We run small assembly and test cells, and our own fitters repair them. We need a compact linear axis module, without motor, that carries a tool or workpiece along one straight line.

1. Quantity: 1,000 a year, stroke 150 mm.
2. Load: 94 kg, centred on the tool face, with the axis level.
3. Speed 0.5 m/s. Thrust at the tool face: 1,000 N steady for 1 N m at the input shaft, and 3,400 N in short peaks for 3 N m.
4. At 1,000 N it must run 500 km with only greasing and new dust seals.
5. Position error over the stroke: 0.1 mm at most.
6. Room: 45 mm wide, 60 mm high, 430 mm long with the shaft. Mass 2 kg at most, as many ride on another axis.
7. Our motor adapters need a 28 H7 pilot and four M4 threads on 20 mm across by 35 mm high. The couplings take a shaft 8 h7, 20 mm long.
8. Our tool plates need eight M4 threads in two rows 30 mm apart at 25 mm pitch, and seats 7 H7 for centring rings.
9. Our mounting clamps grip side grooves 4.5 mm high and 2.5 mm deep, starting 4.5 mm above the base. Our reed switch holders use square nuts DIN 562 M2.5, on either side.
10. Dust and chips fall from above. The inside must stay covered at every position.
11. A slow overrun at full motor torque must meet something soft at either end.
12. We grease by hand gun, nipples DIN 3405 D, from either side. Dust seals must be changeable with the axis in the machine.
13. The maker is a machine shop for linear axes. Its moulds may have one slide at most, and one fitter assembles each unit with hand tools.

---

**What the numbers ask for**

The payload weighs 920 N. Thrust acts at the tool face, above the drive line, so it also tips the carriage. The worst cases are 3,400 N of peak thrust, and 500 km at 1,000 N with the payload on.

**1. A screw, because 3 N m must give 3,400 N**

A belt on a pulley of 10 mm radius gives 300 N from 3 N m. A ball screw of 5 mm lead gives 2π × 0.9 × 3 / 0.005 = 3,393 N at 90 % efficiency. A 10 mm lead would halve the speed but also the thrust. So the lead is 5 mm, and 0.5 m/s means 6,000 rpm.

The screw is 12 mm in diameter, about 10.4 mm at the root, with 347 mm between bearing centres. Taken as simply supported, its first critical speed is about 10,500 rpm. The screw's diameter times speed is 12 × 6,000 = 72,000, which the nut's supplier must confirm.

**2. One rail under the screw, with two blocks far apart**

A runner block 27 mm wide beside a nut of 23 mm already needs 50 mm; we have 45. So rail, screw and tool face are stacked: rail seat at 5 mm, screw axis at 26 mm, tool face at 52 mm.

Peak thrust tips the carriage with 3,400 × 0.026 = 88 N m. One block would take this over its 21.7 mm steel body, as a couple of about 4,070 N, above its 2,840 N rating. Two blocks 114 mm apart see 775 N each. In steady service the busier one carries 460 N of payload and 228 N from thrust, so life is (2,840 / 688)³ × 50 km, about 3,500 km.

**3. A hollow frame that is also the mount**

The frame is a 40 × 40 × 322 mm extrusion in 6063-T6. A solid steel base of that size would weigh 4 kg. The die gives the clamp grooves, switch slots and strip seat along the full length. Apart from the ends, only the rail groove is milled, since the rail needs a straighter seat than a die gives. Thirteen M4 screws hold the rail from below, 5.4 mm deep in its steel. The price is that the axis must come off the machine for a new rail.

**4. Thrust held at the far end only**

The fixed bearing is a double-row axial unit, 6 × 19 × 12 mm, rated 4.9 kN. Its 6 mm bore cannot pass the 8 mm journal, so it sits in the end block. A threaded retainer clamps its outer ring, and a locknut its inner ring.

The drive end has a sealed 10 × 22 × 6 mm bearing, free to slide 1 mm either way. A 40 K rise lengthens the aluminium about 0.16 mm more than the screw over 347 mm, so this is ample.

When the carriage pushes toward the drive end, the end block is pulled off the profile. The screw axis lies nearer the upper pair of screws: 3,400 × 22.5 / 34 / 2 = 1,125 N each. These M3 screws are class 12.9; I estimate at least 1,750 N of clamp at 1.5 N m.

**5. An arched carriage and a separate nut housing**

A closed carriage would have to be threaded over the screw. An arch open below lets the fitter lay in the screw with its nut already on. The nut's M20 × 1 nose is screwed into a small housing on the bench. The housing then joins the carriage with two M4 screws and two 4 mm dowels. If the dowels alone take the peak, they shear at 3,400 / 25.1 = 135 MPa.

The carriage is extruded because a closed tunnel, 24 × 3 mm and 92 mm long, is awkward to mill. Its neck is 14 mm wide in a 15 mm slot.

**6. A strip over the slot**

Bellows would cover the slot too, but chips lie in their folds. I use a stainless strip, 23 × 0.1 mm, held down by two magnetic tapes. It overlaps the slot by 4 mm a side. It climbs an acetal guide, crosses the carriage under an acetal liner, and is laid back by a felt wiper in each cap. On a 40 mm radius it bends to about 190,000 × 0.1 / 80 = 240 MPa; I allow 300 MPa where the free wave is tighter.

**7. Soft ends**

Each block holds a TPU buffer with a horseshoe head 11 mm long. It meets about 200 mm² of the carriage's arch, so peak thrust presses it with 17 MPa. It touches exactly at the stroke's end, with no overtravel. A cap nose is then 6.9 mm from the strip clamp.

A stall on the drive-end buffer presses about 3 mm above the screw axis and puts 3,400 × 25.5 / 34 / 2 = 1,275 N on each upper drive block screw. Stainless screws take only about 1 N m, which by the estimate in section 4 clamps with 1,170 N. So these too are class 12.9, tightened to 1.5 N m for 1,750 N.

**8. One shot of grease for three places**

A nipple on each side leads under the strip tunnel to a duct in the neck. A 0.5 mm jet feeds the nut, and two brass tubes feed the runner blocks. Without the jet the nut would take nearly all of it. I estimate two thirds to the nut and a sixth to each block. A slow trickle would reach only the nut, so the gun must be worked with full strokes.

**9. Switches and wiring**

The unit has no cables or hoses. Each side has a T-slot with a 2.7 mm mouth, and notches in the blocks let the square nuts in. A magnet in each side of the carriage trips the switches.

**Making, at 1,000 a year**

- Profile and carriage: extruded, then milled and drilled, anodised.
- Drive block, end block, strip clamps, nut housing: milled from 6061-T6. Bores that must be concentric are cut in one set-up.
- Retainer, locknut, spacer: turned steel, blackened.
- Caps (PA6-GF30), strip guides (acetal), buffers (TPU): injection moulded with 1° draft, save on pegs, spigots, and the cap's flange and screw holes. Only the cap needs a slide.
- Strip cropped from coil, liner laser-cut, wipers die-cut, grease tubes bent.
- Bought: screw and nut, rail and runner blocks, bearings, nipples, magnets, tapes, O-ring, circlip and fasteners.

**Assembly**

1. Bond the tapes and press the dowels into the profile.
2. Screw the housing onto the nut, lock it, and add the O-ring.
3. Fit plugs, nipples, magnets and dowels to the carriage. Lay in the screw, bolt the housing, and bond the grease tubes.
4. Put both blocks on the rail and set the carriage on them. Slide the blocks onto the tubes, bolt them against the reference edge, and press in the strip guides.
5. Slide all this into the profile and screw the rail from below.
6. Fit the drive block with its buffer, then bearing and circlip.
7. Fit the end block with its buffer, then spacer, bearing, locknut and retainer.
8. Thread the strip, slide in the liner, and fit the caps with their wipers.
9. Turn up and clamp one strip end, run a full stroke, then clamp the other where it lies. Grease.

For service, caps and wipers come off from above, provided the tool plate does not overhang the caps. To change the strip, one turned-up end is cut off and the strip is drawn out lengthwise. The fixed bearing comes out at the far end.

**Check against the brief**

| Need | Verdict |
|---|---|
| Stroke 150 mm | Met |
| 94 kg | Met: with peak thrust at most 460 + 775 = 1,235 N on a block, rated 2,840 N |
| 0.5 m/s | To be tested: 6,000 rpm, nut speed to be confirmed |
| 1,000 N at 1 N m | To be tested: 0.88 N m at 90 % efficiency, leaving 0.12 N m for the drag of seals and bearings |
| 3,400 N at 3 N m | Missed slightly: 3,393 N at 90 % efficiency, less the drag of seals and bearings; see the question at the end |
| 500 km | To be tested: by calculation nine in ten nuts reach 5³ × 5 = 625 km and nine in ten fixed bearings 4.9³ × 5 = 588 km; preload and the drag of guide and wipers are not yet in this sum, and above 1,056 N the bearing falls short of 500 km, so they must be reckoned in first; the strip's life is open |
| 0.1 mm error | To be tested: a class 7 screw allows 0.052 mm in 300 mm, and backlash adds to it; the 40 K of section 4 would lengthen the screw by another 0.07 mm over the stroke and break the limit, so backlash and temperature rise must be worked out before release |
| Room | Met: 40 × 52 × 387 mm |
| 2 kg | Met: about 1.6 kg, estimated |
| Motor, tool, clamp and switch interfaces | Met in size; switching distance to be tested |
| Covered inside | Met for what falls from above: the strip runs from block to block; fine dust can still creep in through the 0.7 mm gap under the table's sides |
| Soft ends | To be tested at 17 MPa: the buffer must give less than 6.9 mm, or the cap strikes the strip clamp |
| Greasing from either side | To be tested for the split |
| Seals changed in place | Met, with the tool plate condition above |
| One fitter with hand tools | To be tried on a first unit, press fits included |

**Weak spots that stay open**

- Peak thrust held continuously would wear out the fixed bearing in (4.9 / 3.4)³ × 5 = 15 km. Please tell us how much of the travel is at peak thrust.
- The buffers are not sized for a full-speed crash: 94 kg at 0.5 m/s brings 12 J. Can your control stop the axis before it reaches them? If not, they must be redesigned.
- The screw runs back under load, so an upright axis needs a motor with a brake.

**A question to the buyer**

May the motor give 3.13 N m in short peaks, 3.01 N m for 3,400 N at 90 % efficiency and 0.12 N m for drag? This sum has no reserve, so efficiency and drag must still be measured at peak thrust. Release waits for your answer, as a 4 mm lead would manage with 3 N m but leave the fixed bearing 4.9³ × 4 = 471 km, short of your 500 km. The model still has the 5 mm lead.

design.py (build123d, millimetres) builds the pieces and their assembly, and ends with product, the parts list, where each made piece names the folder of its shop programs. Its other words: bodies: what moves as one, the first standing still; joins: how the copies of a body hold; joints: a tree, each at 0 in the pose drawn; flexible: thin and springy; stops: copies that meet at the end of a range; couples: gears, screws, belts and cables; order: each copy with the way it comes from, and how far; show: about six seconds of the product at work; stands: false if it is held, hung or bolted down; mounted: what a wall, door or bench holds; set: formed after fitting; bends: pressed aside as the other moves; in_place: wound, tied or threaded where it sits; carries: the load of its use; yearly: how many are made in a year; spec: the ratings, loads, sizes and flows of such a product; aside: pushed off its place meanwhile; tools: tool points with their payload; unit: two parts of one bought reducer or screw. Part 1 of 2:

FILE: design.py
"""Ball screw linear unit, size 40, stroke 150. The axis runs along y, with the input shaft toward -y."""
import math

from build123d import *


# Main sizes
STROKE = 150
LEAD = 5
AXIS_Z = 26
TOP_Z = 52
CARRIAGE_L = 150
END_ROOM = 11  # from a cap's nose to the block, at the end of the stroke
PROFILE_L = STROKE + CARRIAGE_L + 2 * END_ROOM
MID_Y = PROFILE_L / 2
LEAD_IN, EDGE_BREAK = 0.4, 0.3

# Metric threads and their holes
PITCH = {2.5: 0.45, 3: 0.5, 4: 0.7}
FINE_PITCH, TAIL_PITCH = 1, 0.5
M3_CLEAR, M3_CLOSE, M3_HEAD_BORE, M4_CLEAR = 3.4, 3.2, 6, 4.5
TAP_LEAD = 3  # pitches at a tap's tip that leave no full thread
DRILL_POINT = 140
HOLE_BREAK = 0.15

# Profile
PROFILE_W = PROFILE_H = 40
PROFILE_R, DIE_R = 1.5, 0.4
GROOVE_Z, GROOVE_H, GROOVE_DEPTH = 4.5, 4.5, 2.5  # for the mounting clamps
SWITCH_Z, SWITCH_MOUTH, SWITCH_H, SWITCH_LIP, SWITCH_DEPTH = 35, 2.7, 5.3, 1, 3.4  # T-slot for the square nuts, DIN 562 M2.5, of the reed switches' holders
SLOT_W = 15
INSIDE = [(SLOT_W / 2, 36.8), (17, 30.5), (17, 11.5), (15, 9.5), (15, 7)]
RAIL_Z, SEAT_STOCK, SEAT_PLAY = 5, 0.4, 0.04  # the rail lies in a milled groove
RAIL_HEAD_SEAT = (8, 2.4)  # sinks the rail's screws in the underside
STRIP_SEAT_W, STRIP_Z = 23.4, 39.8
TAPE_X, TAPE_W, TAPE_T, TAPE_PLAY = 9.9, 2.5, 1, 0.1
BLOCK_SCREWS = [(-14, 37.5), (14, 37.5), (-14.5, 3.5), (14.5, 3.5)]
BLOCK_THREAD = 10
DOWEL_D, DOWEL_L, DOWEL_IN, DOWEL_X, DOWEL_Z = 3, 10, 6, 9.5, 3.5
DOWEL_GRIP, DOWEL_PLAY = 0.02, 0.01  # all dowel holes are reamed: tight in profile and carriage, a sliding fit in the blocks and the nut housing

# End blocks and strip clamps
DRIVE_T, END_T = 20, 25
BLOCK_W, BLOCK_Z0, BLOCK_Z1 = 39.5, 0.5, 48.5
SHOULDER_Z, SHOULDER_R, CREST_W, CREST_R = 39.5, 5.5, 33.5, 2
BLOCK_BREAK = 0.5
HEAD_SINK, HEAD_BORE = 3.2, 6.2
STEP_L = 8
NOTCH_W, NOTCH_L, NOTCH_DEPTH = 6, 8, 3.2
PILOT_D, PILOT_DEPTH = 28, 2.5  # 28 H7 for the motor adapter
MOTOR_HOLES, MOTOR_THREAD = (20, 35), 8  # 4 x M4 for the motor adapter
PORT_Y, BUFFER_SET_Y = -13.5, -3
PORT_THREAD, PORT_D = 5.8, 1.5  # the way for grease to the floating bearing's seat
END_SET_Y = 21
CLAMP_L, CLAMP_Z, CLAMP_SINK, CLAMP_BREAK, CLAMP_R = 12, 40.3, 3, 0.8, 1.5
CLAMP_SCREW_X, CLAMP_SCREW_Z, CLAMP_THREAD = 14, 45.5, 7.6

# Ball screw and its bearings
SCREW_D = 12
BALL_CIRCLE, BALL_GROOVE_R = 12.6, 1.1
JOURNAL_D, JOURNAL_L = 8, 20  # 8 h7 for a clamping coupling
FLOAT_BEARING, FLOAT_Y, FLOAT_ROOM = (10, 22, 6, 14, 19.6), -16.5, 1  # bore, outside, width, and the shoulders of inner and outer ring
SEAT_GRIP = 0.01  # 10 k6 under the floating bearing
FIXED_BEARING, FIXED_Y = (6, 19, 12, 12, 16.5), 5.5
FIXED_END = FIXED_Y + FIXED_BEARING[2]  # from the profile to the fixed bearing's outer face
CLIP_T, CLIP_GROOVE, CLIP_SLOT = 1, 9.6, 1.1  # DIN 471 10 x 1
THROUGH_D = 16
RETAINER_D, RETAINER_L, RETAINER_FLOOR, THREAD_CHAMFER = 24, 7.4, 1, 0.7
RETAINER_NOSE = (18.8, 1.5)  # reaches the outer ring ahead of the thread
RETAINER_THREAD = END_T - FIXED_END - RETAINER_NOSE[1] + TAP_LEAD * FINE_PITCH  # full thread to 6; the retainer's last full crest lies 5.3 deep
RETAINER_CORE = RETAINER_THREAD + 1.5 * FINE_PITCH
SPACER_D, SPACER_BORE, SPACER_L = 12, 6.1, 3
LOCKNUT_D, LOCKNUT_L, LOCKNUT_NOSE = 15, 6, (11.5, 0.5)  # runs 0.4 clear of the retainer's floor
TAIL_L = 5.5  # the screw ends inside the locknut, whatever the bearing's width
SPANNER_SLOT, SLOT_REACH = (3, 1.5), 2.5
LOCK_SCREW_AT, LOCK_SCREW_L = END_SET_Y - FIXED_END, 4  # from the locknut's nose
NUT_D, NUT_L, NOSE_D, NOSE_L = 23, 25, 20, 10
BUFFER_D, BUFFER_SPIGOT, BUFFER_GRIP = 25, 4.5, 0.4
BUFFER_Z = 19.5  # the head ends 2 above the runner blocks' return caps
BUFFER_PEG, BUFFER_PEG_AT, BUFFER_PEG_HOLE = (2.4, 3), 10.5, (2.5, 3.5)  # keeps the head upright

# Guide, miniature size 12
RAIL_W, RAIL_H, RAIL_WAIST, RAIL_L = 12, 8, 10, PROFILE_L - 2
RAIL_PITCH, RAIL_HOLES = 25, 13
RUNNER_W, RUNNER_H, RUNNER_GAP, RUNNER_L, RUNNER_STEEL = 27, 13, 3, 34.7, 21.7
RUNNER_HOLES, RUNNER_THREAD, RUNNER_Y = (20, 15), 3.5, 57
RUNNER_TOP = RAIL_Z + RUNNER_H
OIL_D, OIL_DEPTH, OIL_Z = 2, 5, RUNNER_TOP - 2.5  # the oil hole in the middle of each end seal

# Carriage
TABLE_W, TABLE_L, TABLE_Z, TABLE_R, TABLE_STOCK = 39.5, 92, 40.7, 1.5, 0.2
TABLE_HOLES, TABLE_THREAD = (30, 25), 7  # 8 x M4 for the load
RING_D, RING_DEPTH = 7, 1.6  # 7 H7 for centring rings
RINGS = [(0, -30), (0, -10), (-10, 0), (10, 0), (0, 10), (0, 30)]
SIDE_HOLES_Y, SIDE_HOLE_Z, SIDE_THREAD = (-33, -17, 17, 33), 49, 5
NIPPLE_Z, NIPPLE_SEAT, NIPPLE_HEAD, NIPPLE_SHANK = 46, (6.5, 1.8), (6, 1.6), (4, 2.5)  # DIN 3405 D
NECK_W, BODY_W = 14, 32.6
BODY = [(NECK_W / 2, 36.3), (BODY_W / 2, 30.1)]
ARCH_W = 13.5  # open below, so that the screw is laid in with its nut on
TUNNEL_W, TUNNEL_H, TUNNEL_Z = 24, 3, 46
FOOT_Z, FOOT_GRIP = 36, 11
EDGE_H, POCKET_PLAY = 2, 0.3
WAIST_Y, WAIST_Z = 39, 24  # between the runner blocks the body ends at the nut housing's joint
BAY_PLAY, BAY_END, BAY_R = 0.3, 3, 3.5  # the pocket round housing and nut
MAGNET_L, MAGNET_W, MAGNET_PLAY, MAGNET_Y, MAGNET_Z = 6, 3, 0.1, -42, 27.5  # trips reed switches at the profile's slots

# Nut housing; the nut's shoulder lies in the middle of the carriage
HOUSING_L, BOSS_L, BOSS_W, BOSS_R, HOUSING_BORE = 32.5, 17, 24, 4, 13
BOSS_TOP, BOSS_CROWN = AXIS_Z + BOSS_W / 2, 10.6
HOUSING_Z = AXIS_Z - BOSS_W / 2
NOSE_THREAD = NOSE_L - 0.5 + TAP_LEAD * FINE_PITCH  # full thread up to the nose's chamfer
CHAMBER_L = NOSE_THREAD + 1.5 * FINE_PITCH
HOUSING_X, HOUSING_SCREW_Y, HOUSING_DOWEL_Y = 11, -21.5, -28.5
HOUSING_DOWEL_D, HOUSING_DOWEL_L = 4, 12  # half of it stands in the carriage
NUT_LOCK_Y, NUT_LOCK_ANGLE = -5.5, 20

# Grease ways. Jet and tubes share each full stroke of a hand gun with NLGI 2 grease: about two thirds to the nut, a sixth to each runner block
INLET_D, INLET_ANGLE = 2, 15
DUCT_D, DUCT_Z, PLUG_THREAD = 3, 41, 5  # along the neck, closed by an M4 plug at each end
OUTLET_D, JET_D, JET_Y = 2.5, 0.5, -13.3
SEAL_SEAT, SEAL_GAP = (5.1, 0.7), 0.1  # squeezes the O-ring by 20 %
FEED_D, FEED_Y, FEED_ANGLE = 1.7, 35, 36
TUBE_WALL, TUBE_R, TUBE_IN, TUBE_PLAY, NOZZLE_L = 0.25, 4, 5, 0.05, 4

# Sealing strip and what guides it
STRIP_W, STRIP_T = 23, 0.1
LINER_T, LINER_PLAY = 1.5, 0.4
LINER_Z = TUNNEL_Z + TUNNEL_H - LINER_T
STRIP_RISE = LINER_Z - STRIP_T - STRIP_Z
STRIP_R, STRIP_ANGLE, STRIP_CREST_Y = 40, 23, 38.5  # its way over the neck, which bends it to about 300 MPa
FOLD_R, STRIP_END_Z = 1, BLOCK_Z1 - 0.3
GUIDE_L, GUIDE_Z, EAR = 8, 42.3, (28, 2, 1.5)
PEG_D, PEG_L, PEG_GRIP, PEG_X, PEG_Z = 2.5, 6, 0.06, 8, 43.7  # pressed into reamed holes
WIPER_L, WIPER_T, WIPER_R, WIPER_Y, WIPER_SQUEEZE = 4.5, 4, 0.5, 25, 0.6

# Carriage caps
CAP_L = (CARRIAGE_L - TABLE_L) / 2
CAP_H, CAP_MID_H, CAP_NOSE_H = 11.1, 9, 4
CAP_NOSE_W, CAP_NOSE_R, CAP_EDGE_R, CAP_FLANGE = 32, 5, 0.8, 2.5
SCOOP_X, SCOOP_H, SCOOP_R = 12.9, 4.9, 3
CAP_SCREW_X, CAP_SCREW_Z, CAP_THREAD = 16, 48.6, 4.2
CAP_WALL, CAP_RIB, RIB_LIFT, CAP_PLAY, CHANNEL_W, DRAFT = 1.6, 1.2, 1, 0.2, 23.8, 1

UP = (Align.CENTER, Align.CENTER, Align.MIN)
DOWN = (Align.CENTER, Align.CENTER, Align.MAX)


def facing_y(y, way=1):
    """A face across the axis that looks along +y or -y. Its own x and y are the product's x and z, mirrored in x when it looks along +y."""
    return Plane(origin=(0, y, 0), x_dir=(-way, 0, 0), z_dir=(0, way, 0))


def facing_x(x, y=0, z=0):
    """A point on a side face, looking outward."""
    return Plane(origin=(x, y, z), x_dir=(0, 1, 0), z_dir=(math.copysign(1, x), 0, 0))


def symmetric(half):
    """A section from the corners (x, z, radius) of its right half."""
    corners = [*half, *[(-x, z, r) for x, z, r in reversed(half)]]
    with BuildSketch() as section:
        with BuildLine():
            Polyline(*[c[:2] for c in corners], close=True)
        make_face()
        for x, z, r in corners:
            if r:
                fillet(section.vertices().sort_by_distance((x, z, 0))[0], r)
    return section.sketch


def turned(outline):
    """A solid of revolution about z, from its corners (radius, z)."""
    with BuildPart() as solid:
        with BuildSketch(Plane.XZ):
            with BuildLine():
                Polyline(*outline, close=True)
            make_face()
        revolve(axis=Axis.Z)
    return solid.part


def point_of(d):
    return d / 2 / math.tan(math.radians(DRILL_POINT / 2))


def drill_depth(d, thread):
    """The full diameter of the core hole ends 1.5 pitches and a little under the tap."""
    return round(thread + 1.5 * PITCH[d] + 0.1, 1)


def drilled(d, depth):
    """The room of a blind drilled hole, from z = 0 downward."""
    return turned([(0, 0), (d / 2, 0), (d / 2, -depth), (0, -depth - point_of(d))])


def reamed(d, depth):
    """The room of a blind reamed hole with a broken mouth, from z = 0 downward."""
    return turned([(0, 0), (d / 2 + HOLE_BREAK, 0), (d / 2, -HOLE_BREAK), (d / 2, -depth), (0, -depth - point_of(d))])


def tapped(d, thread):
    """The room of a blind tapped hole, from z = 0 downward."""
    r, core, deep = d / 2, (d - PITCH[d]) / 2, drill_depth(d, thread)
    return turned([(0, 0), (r + HOLE_BREAK, 0), (r, -HOLE_BREAK), (r, -thread), (core, -thread), (core, -deep), (0, -deep - point_of(2 * core))])


def profile_section():
    """The extrusion, with stock on the rail's seat."""
    side, lip, back = PROFILE_W / 2, PROFILE_W / 2 - SWITCH_LIP, PROFILE_W / 2 - SWITCH_DEPTH
    groove, channel = side - GROOVE_DEPTH, RAIL_W / 2 - SEAT_STOCK
    tape_in, tape_out = TAPE_X - (TAPE_W + TAPE_PLAY) / 2, TAPE_X + (TAPE_W + TAPE_PLAY) / 2
    return symmetric([
        (side, 0, 2 * DIE_R), (side, GROOVE_Z, DIE_R), (groove, GROOVE_Z, DIE_R), (groove, GROOVE_Z + GROOVE_H, DIE_R), (side, GROOVE_Z + GROOVE_H, DIE_R),
        (side, SWITCH_Z - SWITCH_MOUTH / 2, DIE_R), (lip, SWITCH_Z - SWITCH_MOUTH / 2, DIE_R), (lip, SWITCH_Z - SWITCH_H / 2, DIE_R), (back, SWITCH_Z - SWITCH_H / 2, DIE_R),
        (back, SWITCH_Z + SWITCH_H / 2, DIE_R), (lip, SWITCH_Z + SWITCH_H / 2, DIE_R), (lip, SWITCH_Z + SWITCH_MOUTH / 2, DIE_R), (side, SWITCH_Z + SWITCH_MOUTH / 2, DIE_R),
        (side, PROFILE_H, PROFILE_R), (STRIP_SEAT_W / 2, PROFILE_H, 0), (STRIP_SEAT_W / 2, STRIP_Z, 0),
        (tape_out, STRIP_Z, 0), (tape_out, STRIP_Z - TAPE_T, 0), (tape_in, STRIP_Z - TAPE_T, 0), (tape_in, STRIP_Z, 0), (SLOT_W / 2, STRIP_Z, DIE_R),
        *[(x, z, DIE_R) for x, z in INSIDE], (channel, INSIDE[-1][1], DIE_R), (channel, RAIL_Z + SEAT_STOCK, DIE_R)])


RAIL_SCREWS_Y = [MID_Y + (i - (RAIL_HOLES - 1) / 2) * RAIL_PITCH for i in range(RAIL_HOLES)]
DOWELS = [(-DOWEL_X, DOWEL_Z), (DOWEL_X, DOWEL_Z)]


def make_profile():
    with BuildPart() as profile:
        with BuildSketch(Plane.XZ):
            add(profile_section())
        extrude(amount=-PROFILE_L)
        with Locations((0, MID_Y, RAIL_Z)):  # the rail's groove
            Box(RAIL_W + SEAT_PLAY, PROFILE_L, RAIL_H, align=UP, mode=Mode.SUBTRACT)
        with Locations(*[(0, y, 0) for y in RAIL_SCREWS_Y]):  # the rail is screwed from below
            Cylinder(M4_CLEAR / 2, RAIL_Z, align=UP, mode=Mode.SUBTRACT)
            Cylinder(RAIL_HEAD_SEAT[0] / 2, RAIL_HEAD_SEAT[1], align=UP, mode=Mode.SUBTRACT)
        with Locations(facing_y(0, -1), facing_y(PROFILE_L)):
            with Locations(*BLOCK_SCREWS):
                add(tapped(3, BLOCK_THREAD), mode=Mode.SUBTRACT)
            with Locations(*DOWELS):
                add(reamed(DOWEL_D - DOWEL_GRIP, DOWEL_IN + 1), mode=Mode.SUBTRACT)
    return profile.part


def block_section():
    side, crest = BLOCK_W / 2, CREST_W / 2
    return symmetric([(side, BLOCK_Z0, 2 * BLOCK_BREAK), (side, SHOULDER_Z, 2 * BLOCK_BREAK), (crest, SHOULDER_Z + side - crest, SHOULDER_R), (crest, BLOCK_Z1, CREST_R)])


CLAMP_SCREWS = [(-CLAMP_SCREW_X, CLAMP_SCREW_Z), (CLAMP_SCREW_X, CLAMP_SCREW_Z)]
DOWEL_HOLE = DOWEL_L - DOWEL_IN + 1.5
CLAMP_POCKET_R = HEAD_BORE / 2


def plain_block(thickness, way):
    """What both blocks share. The face on the profile is y = 0, and the block extends along y by way."""
    inner, outer = facing_y(0, -way), facing_y(way * thickness, way)
    with BuildPart() as block:
        with BuildSketch(outer):
            add(block_section())
        extrude(amount=-thickness)
        chamfer(block.faces().sort_by(Axis((0, 0, 0), (0, way, 0)))[-1].edges(), BLOCK_BREAK)
        with BuildSketch(inner):  # step for the strip clamp
            with Locations((0, STRIP_Z)):
                Rectangle(BLOCK_W, BLOCK_Z1, align=(Align.CENTER, Align.MIN))
        extrude(amount=-STEP_L, mode=Mode.SUBTRACT)
        with Locations(inner.offset(-STEP_L)):
            with Locations(*CLAMP_SCREWS):
                add(tapped(3, CLAMP_THREAD), mode=Mode.SUBTRACT)
        with Locations(inner):
            with Locations(*DOWELS):
                add(reamed(DOWEL_D + DOWEL_PLAY, DOWEL_HOLE), mode=Mode.SUBTRACT)
            with Locations((0, AXIS_Z + BUFFER_PEG_AT)):
                add(drilled(*BUFFER_PEG_HOLE), mode=Mode.SUBTRACT)
        with Locations(outer):
            with Locations(*BLOCK_SCREWS):
                CounterBoreHole(M3_CLEAR / 2, HEAD_BORE / 2, HEAD_SINK)
        with BuildSketch(outer):  # the lower counterbores are open to the underside
            with Locations(*BLOCK_SCREWS[2:]):
                Rectangle(HEAD_BORE, HEAD_BORE, align=(Align.CENTER, Align.MAX))
        extrude(amount=-HEAD_SINK, mode=Mode.SUBTRACT)
        with BuildSketch(facing_x(BLOCK_W / 2, 0, SWITCH_Z), facing_x(-BLOCK_W / 2, 0, SWITCH_Z)):  # the nut of a switch holder enters its slot here
            SlotOverall(2 * NOTCH_L, NOTCH_W)
        extrude(amount=-NOTCH_DEPTH, mode=Mode.SUBTRACT)
    return block.part


FLOAT_SEAT = DRIVE_T + FLOAT_Y + FLOAT_BEARING[2] + FLOAT_ROOM  # depth from the drive face


def make_drive_block():
    pilot, seat, through = PILOT_D / 2, FLOAT_BEARING[1] / 2, THROUGH_D / 2
    with BuildPart() as block:
        add(plain_block(DRIVE_T, -1))
        with Locations(facing_y(-DRIVE_T, -1)):
            with Locations((0, AXIS_Z)):
                add(turned([(0, 0), (pilot + LEAD_IN, 0), (pilot, -LEAD_IN), (pilot, -PILOT_DEPTH), (seat + LEAD_IN, -PILOT_DEPTH), (seat, -PILOT_DEPTH - LEAD_IN),
                            (seat, -FLOAT_SEAT), (through, -FLOAT_SEAT), (through, LEAD_IN - DRIVE_T), (through + LEAD_IN, -DRIVE_T), (0, -DRIVE_T)]), mode=Mode.SUBTRACT)
                with GridLocations(*MOTOR_HOLES, 2, 2):
                    add(tapped(4, MOTOR_THREAD), mode=Mode.SUBTRACT)
        with Locations(facing_x(BLOCK_W / 2, PORT_Y, AXIS_Z)):  # grease port of the seat in which the outer ring slides; its short plug touches nothing
            add(tapped(3, PORT_THREAD), mode=Mode.SUBTRACT)
            Cylinder(PORT_D / 2, BLOCK_W / 2, align=DOWN, mode=Mode.SUBTRACT)
        with Locations(facing_x(BLOCK_W / 2, BUFFER_SET_Y, AXIS_Z)):  # M3 for the buffer's set screw
            Cylinder(3 / 2, BLOCK_W / 2, align=DOWN, mode=Mode.SUBTRACT)
    return block.part


def make_end_block():
    thread, core, seat, through = RETAINER_D / 2, (RETAINER_D - FINE_PITCH) / 2, FIXED_BEARING[1] / 2, THROUGH_D / 2
    with BuildPart() as block:
        add(plain_block(END_T, 1))
        with Locations(facing_y(END_T)):
            with Locations((0, AXIS_Z)):  # from outside: M24 x 1 for the retainer, the bearing's seat and its shoulder
                add(turned([(0, 0), (thread, 0), (thread, -RETAINER_THREAD), (core, -RETAINER_THREAD), (core, -RETAINER_CORE), (seat + LEAD_IN, -RETAINER_CORE), (seat, -RETAINER_CORE - LEAD_IN),
                            (seat, FIXED_Y - END_T), (through, FIXED_Y - END_T), (through, LEAD_IN - END_T), (through + LEAD_IN, -END_T), (0, -END_T)]), mode=Mode.SUBTRACT)
        with Locations(facing_x(BLOCK_W / 2, END_SET_Y, AXIS_Z)):  # M3: a key reaches the locknut's set screws here, then a third one locks the retainer
            Cylinder(3 / 2, BLOCK_W / 2, align=DOWN, mode=Mode.SUBTRACT)
    return block.part


def clamp_section():
    return symmetric([(CREST_W / 2, CLAMP_Z, CLAMP_R), (CREST_W / 2, BLOCK_Z1, CREST_R)])


def make_strip_clamp():
    """The face that pinches the strip is y = 0."""
    front = facing_y(CLAMP_L)
    with BuildPart() as clamp:
        with BuildSketch(front):
            add(clamp_section())
        extrude(amount=-CLAMP_L)
        with BuildSketch(front):  # corner pockets for the screw heads
            with Locations(*[(x + math.copysign(CLAMP_POCKET_R, x), z + CLAMP_POCKET_R) for x, z in CLAMP_SCREWS]):
                RectangleRounded(4 * CLAMP_POCKET_R, 4 * CLAMP_POCKET_R, CLAMP_POCKET_R)
        extrude(amount=-CLAMP_SINK, mode=Mode.SUBTRACT)
        with Locations(front):
            with Locations(*CLAMP_SCREWS):
                Hole(M3_CLOSE / 2)
        chamfer(clamp.edges().filter_by(Axis.X).sort_by_distance((0, CLAMP_L, BLOCK_Z1))[0], CLAMP_BREAK)
        with BuildSketch(Plane.YZ):  # the strip turns up round this edge
            with Locations((0, CLAMP_Z)):
                Rectangle(2 * FOLD_R, 2 * FOLD_R)
            with Locations((FOLD_R, CLAMP_Z + FOLD_R)):
                Circle(FOLD_R, mode=Mode.SUBTRACT)
        extrude(amount=BLOCK_W / 2, both=True, mode=Mode.SUBTRACT)
    return clamp.part


def carriage_section():
    """The extrusion, with stock on the tool face and the runner blocks' seat: table, neck and arched body, with the strip's tunnel and the grease duct."""
    edge, under, seat = RUNNER_W / 2 - SEAT_STOCK, RUNNER_TOP - EDGE_H, RUNNER_TOP - SEAT_STOCK
    corners = [(TABLE_W / 2, TABLE_Z), (NECK_W / 2, TABLE_Z), *BODY, (BODY_W / 2, under), (edge, under), (edge, seat)]
    with BuildSketch() as section:
        add(symmetric([(TABLE_W / 2, TOP_Z + TABLE_STOCK, TABLE_R), *[(x, z, DIE_R) for x, z in corners]][::-1]))
        SlotCenterToCenter(2 * AXIS_Z, ARCH_W, rotation=90, mode=Mode.SUBTRACT)
        fillet(section.vertices().sort_by_distance((0, seat, 0))[:2], DIE_R)
        with Locations((0, TUNNEL_Z + TUNNEL_H / 2)):
            RectangleRounded(TUNNEL_W, TUNNEL_H, DIE_R, mode=Mode.SUBTRACT)
        with Locations((0, DUCT_Z)):
            Circle(DUCT_D / 2, mode=Mode.SUBTRACT)
    return section.sketch


RUNNER_SCREWS = [(x * RUNNER_HOLES[0] / 2, end * RUNNER_Y + y * RUNNER_HOLES[1] / 2) for end in (-1, 1) for y in (-1, 1) for x in (-1, 1)]
HOUSING_SCREWS = [(-HOUSING_X, HOUSING_SCREW_Y), (HOUSING_X, HOUSING_SCREW_Y)]
HOUSING_DOWELS = [(-HOUSING_X, HOUSING_DOWEL_Y), (HOUSING_X, HOUSING_DOWEL_Y)]
HOUSING_DOWEL_HOLE = HOUSING_DOWEL_L / 2 + 1
BAY_W, BAY_Y, BAY_Z = BOSS_W + 2 * BAY_PLAY, (-BOSS_L - BAY_PLAY, NUT_L + BAY_END), BOSS_TOP + SEAL_GAP
CAP_SCREWS = [(-CAP_SCREW_X, CAP_SCREW_Z), (CAP_SCREW_X, CAP_SCREW_Z)]
PEGS = [(-PEG_X, PEG_Z), (PEG_X, PEG_Z)]
PEG_HOLE = PEG_L + 1
MAGNET_SEAT = MAGNET_W + MAGNET_PLAY
NIPPLE_HOLE = NIPPLE_SEAT[1] + NIPPLE_SHANK[1] + 1
INLET_L = TABLE_W / 2 / math.cos(math.radians(INLET_ANGLE))
INLETS = [Plane(origin=(side * TABLE_W / 2, 0, DUCT_Z + INLET_L * math.sin(math.radians(INLET_ANGLE))), x_dir=(0, 1, 0),
                z_dir=Vector(side, 0, 0).rotate(Axis.Y, -side * INLET_ANGLE)) for side in (-1, 1)]
FEED_L = (DUCT_Z - WAIST_Z) / math.cos(math.radians(FEED_ANGLE))
FEED_WAYS = [Vector(0, 0, -1).rotate(Axis.Y, -end * FEED_ANGLE) for end in (-1, 1)]
FEEDS = [Plane(origin=Vector(0, end * FEED_Y, DUCT_Z) + way * FEED_L, x_dir=(0, 1, 0), z_dir=way) for end, way in zip((-1, 1), FEED_WAYS)]


def make_carriage():
    """y = 0 is the middle of the table; heights count from the profile's underside."""
    ends = (-1, 1)
    with BuildPart() as carriage:
        with BuildSketch(Plane.XZ):
            add(carriage_section())
        extrude(amount=CARRIAGE_L / 2, both=True)
        with Locations((0, 0, TOP_Z)):
            Box(TABLE_W, CARRIAGE_L, 1, align=UP, mode=Mode.SUBTRACT)
        with Locations(*[(0, end * (TABLE_L + CAP_L) / 2, FOOT_Z) for end in ends]):  # beyond the table only the arch is left; its ends meet the buffers
            Box(TABLE_W, CAP_L, TOP_Z, align=UP, mode=Mode.SUBTRACT)

        # Tool face
        with Locations((0, 0, TOP_Z)):
            with GridLocations(*TABLE_HOLES, 2, 4):
                add(tapped(4, TABLE_THREAD), mode=Mode.SUBTRACT)
            with Locations(*RINGS):
                Cylinder(RING_D / 2, RING_DEPTH, align=DOWN, mode=Mode.SUBTRACT)

        # Seat of both runner blocks, with a reference edge on -x
        with Locations((POCKET_PLAY / 2, 0, RUNNER_TOP)):
            Box(RUNNER_W + POCKET_PLAY, CARRIAGE_L, EDGE_H, align=DOWN, mode=Mode.SUBTRACT)
        with Locations((0, 0, FOOT_Z)):
            with Locations(*RUNNER_SCREWS):
                Cylinder(M3_HEAD_BORE / 2, FOOT_Z - RUNNER_TOP - FOOT_GRIP, align=DOWN, mode=Mode.SUBTRACT)
                Cylinder(M3_CLOSE / 2, FOOT_Z - RUNNER_TOP, align=DOWN, mode=Mode.SUBTRACT)

        # Joint of the nut housing, with M4 and dowel holes, and the pocket for its boss and the nut
        Box(TABLE_W, 2 * WAIST_Y, WAIST_Z, align=UP, mode=Mode.SUBTRACT)
        with BuildSketch():
            with Locations((0, sum(BAY_Y) / 2)):
                RectangleRounded(BAY_W, BAY_Y[1] - BAY_Y[0], BAY_R)
        extrude(amount=BAY_Z, mode=Mode.SUBTRACT)
        with Locations(*HOUSING_SCREWS):
            Cylinder(4 / 2, FOOT_Z, align=UP, mode=Mode.SUBTRACT)
        with Locations(*[Plane(origin=(x, y, WAIST_Z), z_dir=(0, 0, -1)) for x, y in HOUSING_DOWELS]):
            add(reamed(HOUSING_DOWEL_D - DOWEL_GRIP, HOUSING_DOWEL_HOLE), mode=Mode.SUBTRACT)

        # End faces: M3 for the caps, holes for the strip guides' pegs, M4 for the duct's plugs
        with Locations(*[facing_y(end * TABLE_L / 2, end) for end in ends]):
            with Locations(*CAP_SCREWS):
                add(tapped(3, CAP_THREAD), mode=Mode.SUBTRACT)
            with Locations(*PEGS):
                add(reamed(PEG_D, PEG_HOLE), mode=Mode.SUBTRACT)
            with Locations((0, DUCT_Z)):
                add(tapped(4, PLUG_THREAD), mode=Mode.SUBTRACT)

        # Sides: M2.5 for accessories, seats of the nipples and of the magnets
        with Locations(*[facing_x(side * TABLE_W / 2, y, SIDE_HOLE_Z) for side in ends for y in SIDE_HOLES_Y]):
            add(tapped(2.5, SIDE_THREAD), mode=Mode.SUBTRACT)
        with Locations(*[facing_x(side * TABLE_W / 2, 0, NIPPLE_Z) for side in ends]):
            Cylinder(NIPPLE_SEAT[0] / 2, NIPPLE_SEAT[1], align=DOWN, mode=Mode.SUBTRACT)
            add(drilled(NIPPLE_SHANK[0], NIPPLE_HOLE), mode=Mode.SUBTRACT)
        with BuildSketch(*[facing_x(side * BODY_W / 2, MAGNET_Y, MAGNET_Z) for side in ends]):
            SlotCenterToCenter(MAGNET_L, MAGNET_SEAT)
        extrude(amount=-MAGNET_SEAT, mode=Mode.SUBTRACT)

        # Grease: from either nipple under the tunnel to the duct; from there down to the nut housing, and past the arch to each tube
        with Locations(*INLETS):
            add(drilled(INLET_D, INLET_L), mode=Mode.SUBTRACT)
        with Locations((0, JET_Y, DUCT_Z)):
            Cylinder(OUTLET_D / 2, DUCT_Z - BAY_Z, align=DOWN, mode=Mode.SUBTRACT)
        with Locations(*[feed.offset(OIL_D) for feed in FEEDS]):
            add(drilled(FEED_D, OIL_D + FEED_L), mode=Mode.SUBTRACT)
            add(drilled(OIL_D + TUBE_PLAY, OIL_D + TUBE_IN), mode=Mode.SUBTRACT)
    return carriage.part


def housing_section():
    eaves = BOSS_TOP - (BODY_W - BOSS_CROWN) / 2
    return symmetric([(BODY_W / 2, HOUSING_Z, DIE_R), (BODY_W / 2, eaves, DIE_R), (BOSS_CROWN / 2, BOSS_TOP, DIE_R)])


NUT_LOCK_WAY = Vector(1, 0, 0).rotate(Axis.Y, NUT_LOCK_ANGLE)
NUT_LOCK = Plane(origin=(0, NUT_LOCK_Y, AXIS_Z), x_dir=(0, 1, 0), z_dir=NUT_LOCK_WAY)


def make_nut_housing():
    """Takes the ball nut on the bench, and is then dowelled and screwed under the carriage. y = 0 is the nut's shoulder."""
    thread, core, bore = NOSE_D / 2, (NOSE_D - FINE_PITCH) / 2, HOUSING_BORE / 2
    with BuildPart() as housing:
        with BuildSketch(facing_y(0)):
            add(housing_section())
        extrude(amount=-HOUSING_L)
        with BuildSketch(Plane.XY.offset(WAIST_Z)):  # the joint face, round the boss
            Rectangle(TABLE_W, 2 * HOUSING_L)
            RectangleRounded(BOSS_W, 2 * BOSS_L, BOSS_R, mode=Mode.SUBTRACT)
        extrude(amount=BOSS_W, mode=Mode.SUBTRACT)
        with Locations(facing_y(0)):
            with Locations((0, AXIS_Z)):  # M20 x 1, and behind it the chamber from which the screw draws grease into the nut
                add(turned([(0, 0), (thread + HOLE_BREAK, 0), (thread, -HOLE_BREAK), (thread, -NOSE_THREAD), (core, -NOSE_THREAD), (core, -CHAMBER_L),
                            (bore, -CHAMBER_L), (bore, -HOUSING_L), (0, -HOUSING_L)]), mode=Mode.SUBTRACT)
        with Locations((0, 0, WAIST_Z)):
            with Locations(*HOUSING_SCREWS):
                Cylinder(M4_CLEAR / 2, WAIST_Z, align=DOWN, mode=Mode.SUBTRACT)
            with Locations(*HOUSING_DOWELS):
                add(reamed(HOUSING_DOWEL_D + DOWEL_PLAY, WAIST_Z), mode=Mode.SUBTRACT)
        with Locations((0, JET_Y, BOSS_TOP)):
            Cylinder(SEAL_SEAT[0] / 2, SEAL_SEAT[1], align=DOWN, mode=Mode.SUBTRACT)
            Cylinder(JET_D / 2, BOSS_W / 2, align=DOWN, mode=Mode.SUBTRACT)
        with Locations(NUT_LOCK):  # M3 for the nut's set screw
            Cylinder(3 / 2, BODY_W, align=UP, mode=Mode.SUBTRACT)
    return housing.part


TUBE_MOUTH = Vector(0, 0, DUCT_Z) + FEED_WAYS[1] * FEED_L
TUBE_OUT = (WAIST_Z - OIL_Z - TUBE_R * (1 + math.sin(math.radians(FEED_ANGLE)))) / math.cos(math.radians(FEED_ANGLE))
TUBE_START, TUBE_KNEE = TUBE_MOUTH - FEED_WAYS[1] * TUBE_IN, TUBE_MOUTH + FEED_WAYS[1] * TUBE_OUT
TUBE_RUN = TUBE_KNEE.X - TUBE_R * math.cos(math.radians(FEED_ANGLE)) - TUBE_R


def make_grease_tube():
    """Leads from the carriage, under the screw, 3 deep into a runner block's oil hole, so that the block's length does not matter. y = 0 is the feed hole."""
    with BuildPart() as tube:
        with BuildLine() as path:
            down = Line(TUBE_START, TUBE_KNEE)
            knee = TangentArc(down @ 1, (TUBE_R + TUBE_RUN, 0, OIL_Z), tangent=down % 1)
            across = Line(knee @ 1, (TUBE_R, 0, OIL_Z))
            elbow = TangentArc(across @ 1, (0, TUBE_R, OIL_Z), tangent=across % 1)
            Line(elbow @ 1, (0, TUBE_R + NOZZLE_L, OIL_Z))
        with BuildSketch(Plane(origin=TUBE_START, z_dir=FEED_WAYS[1])):
            Circle(OIL_D / 2)
            Circle(OIL_D / 2 - TUBE_WALL, mode=Mode.SUBTRACT)
        sweep(path=path.line)
    return tube.part


def cap_wedge():
    """The cap before its scoops: a tapered plan under a curved ramp. Its face on the carriage is y = 0, its underside z = 0."""
    with BuildPart() as wedge:
        with BuildSketch() as plan:
            with BuildLine():
                Polyline((-TABLE_W / 2, -1), (TABLE_W / 2, -1), (CAP_NOSE_W / 2, CAP_L), (-CAP_NOSE_W / 2, CAP_L), close=True)
            make_face()
            fillet(plan.vertices().group_by(Axis.Y)[-1], CAP_NOSE_R)
        extrude(amount=CAP_H + 1, taper=DRAFT)
        extrude(ramp(0), amount=2 * TABLE_W, dir=(1, 0, 0), mode=Mode.INTERSECT)
    return wedge.part


def ramp(under):
    """The cap's side view, lowered by under."""
    with BuildSketch(Plane.YZ.offset(-TABLE_W)) as side:
        with BuildLine():
            ThreePointArc((0, CAP_H - under), (CAP_L / 2, CAP_MID_H - under), (CAP_L + 1, CAP_NOSE_H - under))
            Polyline((CAP_L + 1, CAP_NOSE_H - under), (CAP_L + 1, 0), (0, 0), (0, CAP_H - under))
        make_face()
    return side.sketch


def cap_outside():
    with BuildPart() as flange:
        add(cap_wedge())
        fillet([e for e in flange.edges() if e.bounding_box().min.Z > 1 and e.center().Y > 1], TABLE_R)
        split(bisect_by=facing_y(CAP_FLANGE), keep=Keep.BOTTOM)
    with BuildPart() as body:
        add(cap_wedge())
        with BuildSketch(facing_y(0)) as scoops:  # the driver's way to each screw
            with BuildLine():
                Polyline((SCOOP_X, SCOOP_H), (TABLE_W, SCOOP_H), (TABLE_W, SCOOP_H + CAP_H), (SCOOP_X - CAP_H * math.tan(math.radians(DRAFT)), SCOOP_H + CAP_H), close=True)
            make_face()
            fillet(scoops.vertices().sort_by_distance((SCOOP_X, SCOOP_H, 0))[0], SCOOP_R)
            mirror(about=Plane.YZ)
        extrude(amount=CAP_L, mode=Mode.SUBTRACT)
        fillet(body.edges().filter_by(GeomType.ELLIPSE), CAP_EDGE_R)  # the ramp's two ridges, and on round the nose
        fillet([body.edges().sort_by_distance((side * TABLE_W / 2, CAP_L / 2, SCOOP_H))[0] for side in (-1, 1)], CAP_EDGE_R)
        add(flange.part)
    return body.part


WIPER_Z = STRIP_Z + STRIP_T


def cap_room():
    """What is hollow under the cap: the strip's channel, the wiper's pocket, notches for the guide's ears and a pocket in each skirt."""
    channel_end = WIPER_Y - WIPER_L / 2 - CAP_PLAY / 2 - CAP_RIB
    skirt = lambda y: TABLE_W / 2 - (TABLE_W - CAP_NOSE_W) / 2 * (y + 1) / (CAP_L + 1) - CAP_WALL
    near, inner = CAP_FLANGE + CAP_WALL, CHANNEL_W / 2 + CAP_RIB
    with BuildPart() as room:
        with BuildSketch():
            with Locations((0, channel_end)):
                RectangleRounded(CHANNEL_W, CAP_L, CAP_EDGE_R, align=(Align.CENTER, Align.MAX))
        extrude(amount=CAP_H, taper=DRAFT)
        with BuildSketch(Plane.XY.offset(LINER_Z + CAP_PLAY - TABLE_Z)):  # a lintel keeps the liner in the tunnel
            Rectangle(TABLE_W, 2 * CAP_RIB)
        extrude(amount=CAP_H, taper=-DRAFT, mode=Mode.SUBTRACT)
        with BuildSketch():
            Rectangle(EAR[0] + 2 * CAP_PLAY, 2 * (EAR[1] + CAP_PLAY))
        extrude(amount=GUIDE_Z + EAR[2] + CAP_PLAY - TABLE_Z, taper=DRAFT)
        with BuildSketch():  # cored out between the ribs that back the wiper
            with Locations((0, WIPER_Y - WIPER_L / 2)):
                with GridLocations(STRIP_W / 3, 1, 3, 1):
                    RectangleRounded(STRIP_W / 3 - CAP_RIB, WIPER_L / 2, CAP_EDGE_R, align=(Align.CENTER, Align.MIN))
        extrude(amount=CAP_H, taper=DRAFT)
        extrude(ramp(CAP_WALL), amount=2 * TABLE_W, dir=(1, 0, 0), mode=Mode.INTERSECT)
        with BuildSketch():
            with Locations((0, WIPER_Y)):
                RectangleRounded(STRIP_W + CAP_PLAY, WIPER_L + CAP_PLAY, WIPER_R)
        extrude(amount=WIPER_Z + WIPER_T - WIPER_SQUEEZE - TABLE_Z, taper=DRAFT)
        with BuildSketch():  # the rib behind the wiper clears a taut strip
            with Locations((0, WIPER_Y)):
                Rectangle(STRIP_W + CAP_PLAY, WIPER_L, align=(Align.CENTER, Align.MAX))
        extrude(amount=RIB_LIFT, taper=DRAFT)
        with BuildSketch() as pockets:
            with BuildLine():
                Polyline((inner, near), (skirt(near), near), (skirt(WIPER_Y), WIPER_Y), (inner, WIPER_Y), close=True)
            make_face()
            fillet(pockets.vertices(), CAP_EDGE_R)
            mirror(about=Plane.YZ)
        extrude(amount=SCOOP_H - CAP_WALL, taper=DRAFT)
    return room.part


def cap_holes():
    with BuildPart() as holes:
        with Locations(facing_y(0)):
            with Locations(*[(x, z - TABLE_Z) for x, z in CAP_SCREWS]):
                Cylinder(M3_CLOSE / 2, CAP_FLANGE, align=UP)
    return holes.part


def make_carriage_cap():
    with BuildPart() as cap:
        add(cap_outside())
        add(cap_room(), mode=Mode.SUBTRACT)
        add(cap_holes(), mode=Mode.SUBTRACT)
    return cap.part


def make_strip_guide():
    """The saddle on which the strip climbs to the tunnel. Its face on the carriage is y = 0, its underside z = 0."""
    crest, peg = (STRIP_CREST_Y - TABLE_L / 2, STRIP_Z + STRIP_RISE - GUIDE_Z), (PEG_D + PEG_GRIP) / 2
    with BuildPart() as guide:
        with BuildSketch(facing_y(0)):
            Rectangle(STRIP_W, TUNNEL_Z + 1 - GUIDE_Z, align=(Align.CENTER, Align.MIN))
        extrude(amount=GUIDE_L, taper=DRAFT)
        with BuildSketch(Plane.YZ.offset(-STRIP_W)):
            with Locations((crest[0], crest[1] - STRIP_R)):
                Circle(STRIP_R)
        extrude(amount=2 * STRIP_W, mode=Mode.INTERSECT)
        with BuildSketch(facing_y(0)):  # ears, which the cap traps
            Rectangle(EAR[0], EAR[2], align=(Align.CENTER, Align.MIN))
        extrude(amount=EAR[1], taper=DRAFT)
        with Locations(facing_y(0, -1)):
            with Locations(*[(x, z - GUIDE_Z) for x, z in PEGS]):
                add(turned([(0, 0), (peg, 0), (peg, PEG_L - 2 * LEAD_IN), (peg - LEAD_IN, PEG_L), (0, PEG_L)]))
    return guide.part


def make_strip_liner():
    """Slide plate under the tunnel's roof. The strip arches up against it with about 1.5 N, taut or slack, and so touches no aluminium."""
    with BuildPart() as liner:
        with BuildSketch():
            RectangleRounded(STRIP_W, TABLE_L - LINER_PLAY, LINER_T)
        extrude(amount=LINER_T)
    return liner.part


def make_wiper():
    """Dense felt that wipes the strip and lays it back on the profile. It is drawn at its free thickness, which the cap squeezes by 15 %."""
    with BuildPart() as wiper:
        with BuildSketch():
            RectangleRounded(STRIP_W, WIPER_L, WIPER_R)
        extrude(amount=WIPER_T)
    return wiper.part


STRIP_MID_R, FOLD_MID_R = STRIP_R + STRIP_T / 2, FOLD_R + STRIP_T / 2
STRIP_SLOPE = (STRIP_RISE - 2 * STRIP_MID_R * (1 - math.cos(math.radians(STRIP_ANGLE)))) / math.sin(math.radians(STRIP_ANGLE))
STRIP_FOOT_Y = STRIP_CREST_Y + 2 * STRIP_MID_R * math.sin(math.radians(STRIP_ANGLE)) + STRIP_SLOPE * math.cos(math.radians(STRIP_ANGLE))
STRIP_FLAT = MID_Y + STEP_L - STRIP_T - FOLD_R - STRIP_FOOT_Y
STRIP_LEG = STRIP_END_Z - STRIP_Z - STRIP_T - FOLD_R
STRIP_L = 2 * (STRIP_CREST_Y + 2 * math.radians(STRIP_ANGLE) * STRIP_MID_R + STRIP_SLOPE + STRIP_FLAT + math.pi / 2 * FOLD_MID_R + STRIP_LEG)


def make_sealing_strip():
    """Flat spring strip, whose ends are turned up once it is threaded through the carriage.
    Its wave is elastic and travels with the carriage."""
    with BuildPart() as strip:
        with BuildLine(Plane.YZ) as path:
            crest = Line((0, STRIP_RISE + STRIP_T / 2), (STRIP_CREST_Y, STRIP_RISE + STRIP_T / 2))
            down = JernArc(crest @ 1, crest % 1, STRIP_MID_R, -STRIP_ANGLE)
            slope = PolarLine(down @ 1, STRIP_SLOPE, -STRIP_ANGLE)
            level = JernArc(slope @ 1, slope % 1, STRIP_MID_R, STRIP_ANGLE)
            flat = PolarLine(level @ 1, STRIP_FLAT, 0)
            fold = JernArc(flat @ 1, flat % 1, FOLD_MID_R, 90)
            PolarLine(fold @ 1, STRIP_LEG, 90)
        with BuildSketch(facing_y(0)):
            with Locations((0, STRIP_RISE)):
                Rectangle(STRIP_W, STRIP_T, align=(Align.CENTER, Align.MIN))
        sweep(path=path.line)
        mirror(about=Plane.XZ)
    return strip.part


def make_buffer():
    """End stop. Its head is a horseshoe that meets the carriage's arch, and the runner block passes under it. Its shoulder is z = 0, and y is up."""
    lean = math.tan(math.radians(DRAFT))
    spigot, bore, peg = (THROUGH_D + BUFFER_GRIP) / 2, ARCH_W / 2, BUFFER_PEG[0] / 2
    with BuildPart() as buffer:
        with BuildSketch() as head:
            Circle(BUFFER_D / 2)
            with Locations((0, BUFFER_Z - AXIS_Z)):
                Rectangle(BUFFER_D, BUFFER_D, align=(Align.CENTER, Align.MAX), mode=Mode.SUBTRACT)
            with Locations((0, -BUFFER_D / 2)):
                SlotCenterToCenter(BUFFER_D, ARCH_W, rotation=90, mode=Mode.SUBTRACT)
            fillet(head.vertices().group_by(Axis.Y)[0], 1)
        extrude(amount=END_ROOM, taper=DRAFT)
        add(turned([(bore, 0), (spigot, 0), (spigot, 1 - BUFFER_SPIGOT), (spigot - LEAD_IN, -BUFFER_SPIGOT), (bore + BUFFER_SPIGOT * lean, -BUFFER_SPIGOT)]))
        with Locations((0, BUFFER_PEG_AT)):
            add(turned([(0, 0), (peg, 0), (peg, LEAD_IN - BUFFER_PEG[1]), (peg - LEAD_IN, -BUFFER_PEG[1]), (0, -BUFFER_PEG[1])]))
    return buffer.part


def spanner_slots(d):
    """Two slots in the rim of a round nut, on its y axis."""
    with BuildSketch() as slots:
        with GridLocations(1, d, 1, 2):
            SlotOverall(2 * SLOT_REACH, SPANNER_SLOT[0], rotation=90)
    return slots.sketch


def make_bearing_retainer():
    """M24 x 1 cap that clamps the fixed bearing's outer ring and covers the locknut. Its rim is z = 0."""
    bore, thread, floor = THROUGH_D / 2, RETAINER_D / 2, RETAINER_L - RETAINER_FLOOR
    nose, step = RETAINER_NOSE[0] / 2, RETAINER_NOSE[1]
    with BuildPart() as retainer:
        add(turned([(bore + EDGE_BREAK, 0), (nose, 0), (nose + step, step), (thread - THREAD_CHAMFER, step), (thread, step + THREAD_CHAMFER), (thread, RETAINER_L - THREAD_CHAMFER),
                    (thread - THREAD_CHAMFER, RETAINER_L), (0, RETAINER_L), (0, floor), (bore, floor), (bore, EDGE_BREAK)]))
        with BuildSketch(Plane.XY.offset(RETAINER_L)):
            add(spanner_slots(RETAINER_D))
        extrude(amount=-SPANNER_SLOT[1], mode=Mode.SUBTRACT)
    return retainer.part


def make_spacer():
    """Gives the fixed bearing's inner ring a full shoulder where the ball thread ends."""
    with BuildPart() as spacer:
        Cylinder(SPACER_D / 2, SPACER_L, align=UP)
        Hole(SPACER_BORE / 2)
        chamfer(spacer.edges().filter_by(GeomType.CIRCLE), EDGE_BREAK)
    return spacer.part


def make_locknut():
    """Slotted M6 x 0.5 nut with two radial set screws. Its nose is z = 0."""
    bore, nose, rim = FIXED_BEARING[0] / 2, LOCKNUT_NOSE[0] / 2, LOCKNUT_D / 2
    with BuildPart() as locknut:
        add(turned([(bore, 0), (nose, 0), (nose + LOCKNUT_NOSE[1], LOCKNUT_NOSE[1]), (rim - EDGE_BREAK, LOCKNUT_NOSE[1]), (rim, LOCKNUT_NOSE[1] + EDGE_BREAK),
                    (rim, LOCKNUT_L - EDGE_BREAK), (rim - EDGE_BREAK, LOCKNUT_L), (bore, LOCKNUT_L)]))
        with BuildSketch(Plane.XY.offset(LOCKNUT_L)):
            add(spanner_slots(LOCKNUT_D))
        extrude(amount=-SPANNER_SLOT[1], mode=Mode.SUBTRACT)
        with Locations((0, 0, LOCK_SCREW_AT)):
            Cylinder(3 / 2, LOCKNUT_D, rotation=(0, 90, 0), mode=Mode.SUBTRACT)
    return locknut.part


# Bought parts
THREAD_Y = (FLOAT_Y + FLOAT_BEARING[2], PROFILE_L + FIXED_Y - SPACER_L)
LOCK_THREAD_Y = (PROFILE_L + FIXED_END - 1, PROFILE_L + FIXED_END + TAIL_L)


def make_ball_screw():
    """Rolled screw with machined ends, along z, which is the product's y."""
    tip, start, end = -DRIVE_T - JOURNAL_L, *THREAD_Y
    journal, seat, tail = JOURNAL_D / 2, (FLOAT_BEARING[0] + SEAT_GRIP) / 2, FIXED_BEARING[0] / 2
    with BuildPart() as groove:  # one turn of the ball track
        with BuildLine() as path:
            Helix(LEAD, LEAD, BALL_CIRCLE / 2)
        with BuildSketch(Plane.XZ):
            with Locations((BALL_CIRCLE / 2, 0)):
                Circle(BALL_GROOVE_R)
        sweep(path=path.line, is_frenet=True)
    with BuildPart() as screw:
        with Locations((0, 0, start)):
            Cylinder(SCREW_D / 2, end - start, align=UP, rotation=(0, 0, 90))
        with Locations(*[(0, 0, start + (turn - 0.6) * LEAD) for turn in range(int((end - start) / LEAD) + 2)]):
            add(groove.part, mode=Mode.SUBTRACT)
        add(turned([(0, tip), (journal - 0.5, tip), (journal, tip + 0.5), (journal, -DRIVE_T), (seat - 0.3, -DRIVE_T), (seat, 0.3 - DRIVE_T), (seat, FLOAT_Y - CLIP_SLOT),
                    (CLIP_GROOVE / 2, FLOAT_Y - CLIP_SLOT), (CLIP_GROOVE / 2, FLOAT_Y), (seat, FLOAT_Y), (seat, start), (0, start)]))
        add(turned([(0, end), (tail, end), (tail, LOCK_THREAD_Y[1] - 0.5), (tail - 0.5, LOCK_THREAD_Y[1]), (0, LOCK_THREAD_Y[1])]))
    return screw.part


def make_ball_nut():
    """Single nut with internal returns and a threaded nose, which is open to grease."""
    body, nose, bore, mouth = NUT_D / 2, NOSE_D / 2, SCREW_D / 2, SCREW_D / 2 + 1.2
    with BuildPart() as nut:
        add(turned([(bore, 1 - NOSE_L), (mouth, 1 - NOSE_L), (mouth, -NOSE_L), (nose - 0.6, -NOSE_L), (nose, 0.6 - NOSE_L), (nose, -1.5), (nose - 0.7, -1.5), (nose - 0.7, 0),
                    (body - 0.2, 0), (body, 0.2), (body, NUT_L - 0.5), (body - 0.5, NUT_L), (mouth, NUT_L), (mouth, NUT_L - 1), (bore, NUT_L - 1)]))
        with BuildSketch(*[Plane.XZ.rotated((0, 0, 120 * k)).offset(body - 0.6).move(Pos(0, 0, 6 + k * LEAD)) for k in range(3)]):  # return inserts
            SlotOverall(9, 4, rotation=50)
        extrude(amount=1, mode=Mode.SUBTRACT)
        with Locations(Plane.XZ.offset(body)):
            with Locations((0, NUT_L - 4)):  # hole for a pin spanner
                Cylinder(3 / 2, 2.5, align=DOWN, mode=Mode.SUBTRACT)
    return nut.part


def race(bearing):
    """The radii at which a bearing's inner ring ends and its outer ring begins."""
    return bearing[3] / 2, bearing[4] / 2


def make_inner_ring(bearing):
    bore, width, edge = bearing[0] / 2, bearing[2], race(bearing)[0]
    return turned([(bore + 0.3, 0), (edge, 0), (edge, width), (bore + 0.3, width), (bore, width - 0.3), (bore, 0.3)])


SEAL_SINK, SEAL_T, RING_GAP = 0.3, 0.6, 0.02


def make_outer_ring(bearing, sink):
    (inner, edge), outside, width = race(bearing), bearing[1] / 2, bearing[2]
    return turned([(edge, 0), (outside - 0.3, 0), (outside, 0.3), (outside, width - 0.3), (outside - 0.3, width), (edge, width), (edge, width - sink), (inner + RING_GAP, width - sink), (inner + RING_GAP, sink), (edge, sink)])


def make_bearing_seal():
    inner, edge = race(FLOAT_BEARING)
    return turned([(inner + RING_GAP, 0), (edge, 0), (edge, SEAL_T), (inner + RING_GAP, SEAL_T)])

def make_circlip():
    """DIN 471 10 x 1, sprung into its groove, with its gap at -y."""
    inner, back, lug, lug_w, gap, hole = CLIP_GROOVE / 2, 1.8, 3.3, 3, 2.4, 1.5
    across = (gap + lug_w) / 2
    with BuildPart() as ring:
        with BuildSketch() as flat:
            with Locations((0, 0.2 * back)):
                Circle(inner + 0.8 * back)
            with Locations((-across, -0.6 * inner), (across, -0.6 * inner)):
                Rectangle(lug_w, inner + lug, align=(Align.CENTER, Align.MAX))
            Circle(inner + lug, mode=Mode.INTERSECT)
            Circle(inner, mode=Mode.SUBTRACT)
            Rectangle(gap, inner + 2 * lug, align=(Align.CENTER, Align.MAX), mode=Mode.SUBTRACT)
            fillet(flat.vertices(), 0.15 * back)
            down = math.sqrt((inner + lug - hole) ** 2 - across**2)
            with Locations((-across, -down), (across, -down)):
                Circle(hole / 2, mode=Mode.SUBTRACT)
        extrude(amount=CLIP_T)
    return ring.part


def rail_section(play):
    side, waist = RAIL_W / 2 + play, RAIL_WAIST / 2 + play
    return symmetric([(side, 0, 0), (side, 3.6 + play, 0), (waist, 4.6 + play, 0), (waist, 5.4 - play, 0), (side, 6.4 - play, 0), (side, RAIL_H - 0.4 + play, 0), (side - 0.4, RAIL_H + play, 0)])


def make_rail():
    """Tapped M4 for screws from below, with a lead-in at each end."""
    with BuildPart() as rail:
        with BuildSketch(Plane.XZ):
            add(rail_section(0))
        extrude(amount=RAIL_L / 2, both=True)
        chamfer(rail.faces().filter_by(Axis.Y).edges(), EDGE_BREAK)
        with GridLocations(1, RAIL_PITCH, 1, RAIL_HOLES):
            Cylinder(4 / 2, RAIL_H, align=UP, mode=Mode.SUBTRACT)
    return rail.part


def make_runner_block():
    """Steel block between two return caps, each with an oil hole through its rubber end seal. z = 0 is the rail's underside."""
    with BuildPart() as runner:
        with Locations((0, 0, RUNNER_GAP)):
            Box(RUNNER_W, RUNNER_STEEL, RUNNER_H - RUNNER_GAP, align=UP)
            chamfer(runner.edges().filter_by(Axis.Y).group_by(Axis.Z)[-1], 0.3)
            Box(RUNNER_W - 0.8, RUNNER_L, RUNNER_H - RUNNER_GAP - 0.5, align=UP)
        with BuildSketch(Plane.XZ):
            add(rail_section(RING_GAP))
        extrude(amount=RUNNER_L / 2, both=True, mode=Mode.SUBTRACT)
        with Locations((0, 0, RUNNER_H)):
            with GridLocations(*RUNNER_HOLES, 2, 2):
                Cylinder(3 / 2, RUNNER_THREAD, align=DOWN, mode=Mode.SUBTRACT)
        with Locations(*[Plane(origin=(0, end * RUNNER_L / 2, OIL_Z - RAIL_Z), z_dir=(0, end, 0)) for end in (-1, 1)]):
            Cylinder(OIL_D / 2, OIL_DEPTH, align=DOWN, mode=Mode.SUBTRACT)
    return runner.part


def make_grease_nipple():
    """DIN 3405 D, to drive in. The face that seats is z = 0."""
    (head, high), (shank, long) = NIPPLE_HEAD, NIPPLE_SHANK
    with BuildPart() as nipple:
        add(turned([(0, 0.2), (0.7, 0.2), (head / 2 - 0.7, high), (head / 2 - 0.2, high), (head / 2, high - 0.2), (head / 2, 0), (shank / 2 + 0.04, 0), (shank / 2 + 0.04, 0.4 - long), (shank / 2 - 0.3, -long),
                    (1, -long), (1, -1), (0, -1)]))
        Sphere(0.8)  # its ball valve
    return nipple.part


def make_magnet():
    with BuildPart() as magnet:
        Box(MAGNET_L, MAGNET_W, MAGNET_W, align=UP)
        chamfer(magnet.edges(), 0.15)
    return magnet.part


def make_magnetic_tape():
    with BuildPart() as tape:
        Box(TAPE_W, PROFILE_L, TAPE_T, align=UP)
    return tape.part


def make_o_ring():
    """3 x 1, drawn round, as it is before it is squeezed."""
    with BuildPart() as ring:
        Torus((3 + 1) / 2, 1 / 2)
    return ring.part


def make_dowel(d, length):
    """ISO 2338, m6."""
    with BuildPart() as dowel:
        Cylinder(d / 2, length, align=UP)
        chamfer(dowel.edges().filter_by(GeomType.CIRCLE), d / 10)
    return dowel.part


def make_socket_screw(length, d=3):
    """ISO 4762."""
    head, key, socket = {3: (5.5, 2.5, 1.6), 4: (7, 3, 2.2)}[d]
    r, tip, edge = d / 2, 0.7 * PITCH[d], d / 10
    with BuildPart() as screw:
        add(turned([(0, -length), (r - tip, -length), (r, tip - length), (r, 0), (head / 2, 0), (head / 2, d - edge), (head / 2 - edge, d), (0, d)]))
        with BuildSketch(Plane.XY.offset(d)):
            RegularPolygon(key / 2, 6, major_radius=False)
        extrude(amount=-socket, mode=Mode.SUBTRACT)
    return screw.part


def make_button_screw(length, d=3):
    """ISO 7380."""
    head, high, crown, key = {3: (5.7, 1.65, 2.6, 2), 4: (7.6, 2.2, 3.2, 2.5)}[d]
    r, tip, rim = d / 2, 0.7 * PITCH[d], 0.15 * high
    with BuildPart() as screw:
        with BuildSketch(Plane.XZ):
            with BuildLine():
                Polyline((crown / 2, high), (0, high), (0, -length), (r - tip, -length), (r, tip - length), (r, 0), (head / 2, 0), (head / 2, rim))
                RadiusArc((crown / 2, high), (head / 2, rim), d)
            make_face()
        revolve(axis=Axis.Z)
        with BuildSketch(Plane.XY.offset(high)):
            RegularPolygon(key / 2, 6, major_radius=False)
        extrude(amount=-2 / 3 * high, mode=Mode.SUBTRACT)
    return screw.part


def make_set_screw(length, tip=0.0, d=3):
    """From its top face at z = 0 downward; tip: the length of a soft tip."""
    r, key = d / 2, d / 2
    point = [(0.7, -length), (0.7, tip - length)] if tip else []
    with BuildPart() as screw:
        add(turned([(0, -length), *point, (r - 0.35, tip - length), (r, tip + 0.35 - length), (r, -0.2), (r - 0.2, 0), (0, 0)]))
        with BuildSketch():
            RegularPolygon(key / 2, 6, major_radius=False)
        extrude(amount=-1.5, mode=Mode.SUBTRACT)
    return screw.part


def on_axis(y, way=1):
    """The place of a round piece on the screw's axis, with its own z along +y or -y."""
    return facing_y(y, way).location * Pos(0, AXIS_Z)


if __name__ == "__main__":
    ends = (-1, 1)
    carriage = Pos(0, MID_Y, 0)
    carriage_ends = [carriage * Rot(0, 0, turn) * Pos(0, TABLE_L / 2, 0) for turn in (180, 0)]
    clamp_places = [Pos(0, STRIP_T - STEP_L, 0), Pos(0, PROFILE_L + STEP_L - STRIP_T, 0) * Rot(0, 0, 180)]
    lock_y = PROFILE_L + FIXED_END
    tape, dowel, runner, clamp, buffer = make_magnetic_tape(), make_dowel(DOWEL_D, DOWEL_L), make_runner_block(), make_strip_clamp(), make_buffer()
    cap, guide, wiper, nipple, magnet, tube = make_carriage_cap(), make_strip_guide(), make_wiper(), make_grease_nipple(), make_magnet(), make_grease_tube()
    m3 = {length: make_socket_screw(length) for length in (14, 16, 25, 30)}
    rail_screw, housing_screw, housing_dowel, plug = make_button_screw(8, 4), make_socket_screw(16, 4), make_dowel(HOUSING_DOWEL_D, HOUSING_DOWEL_L), make_set_screw(4, d=4)
    button, lock_screw, seal = make_button_screw(6), make_set_screw(LOCK_SCREW_L, 0.7), make_bearing_seal()

    assembly = Compound(children=[
        Location() * make_profile(),  # Profile-1
        *[Pos(side * TAPE_X, MID_Y, STRIP_Z - TAPE_T) * tape for side in ends],  # Magnetic tape
        *[face.offset(-DOWEL_IN).location * Pos(*p) * dowel for face in (facing_y(0, -1), facing_y(PROFILE_L)) for p in DOWELS],  # Dowel
        Pos(0, MID_Y, RAIL_Z) * make_rail(),  # Rail-1
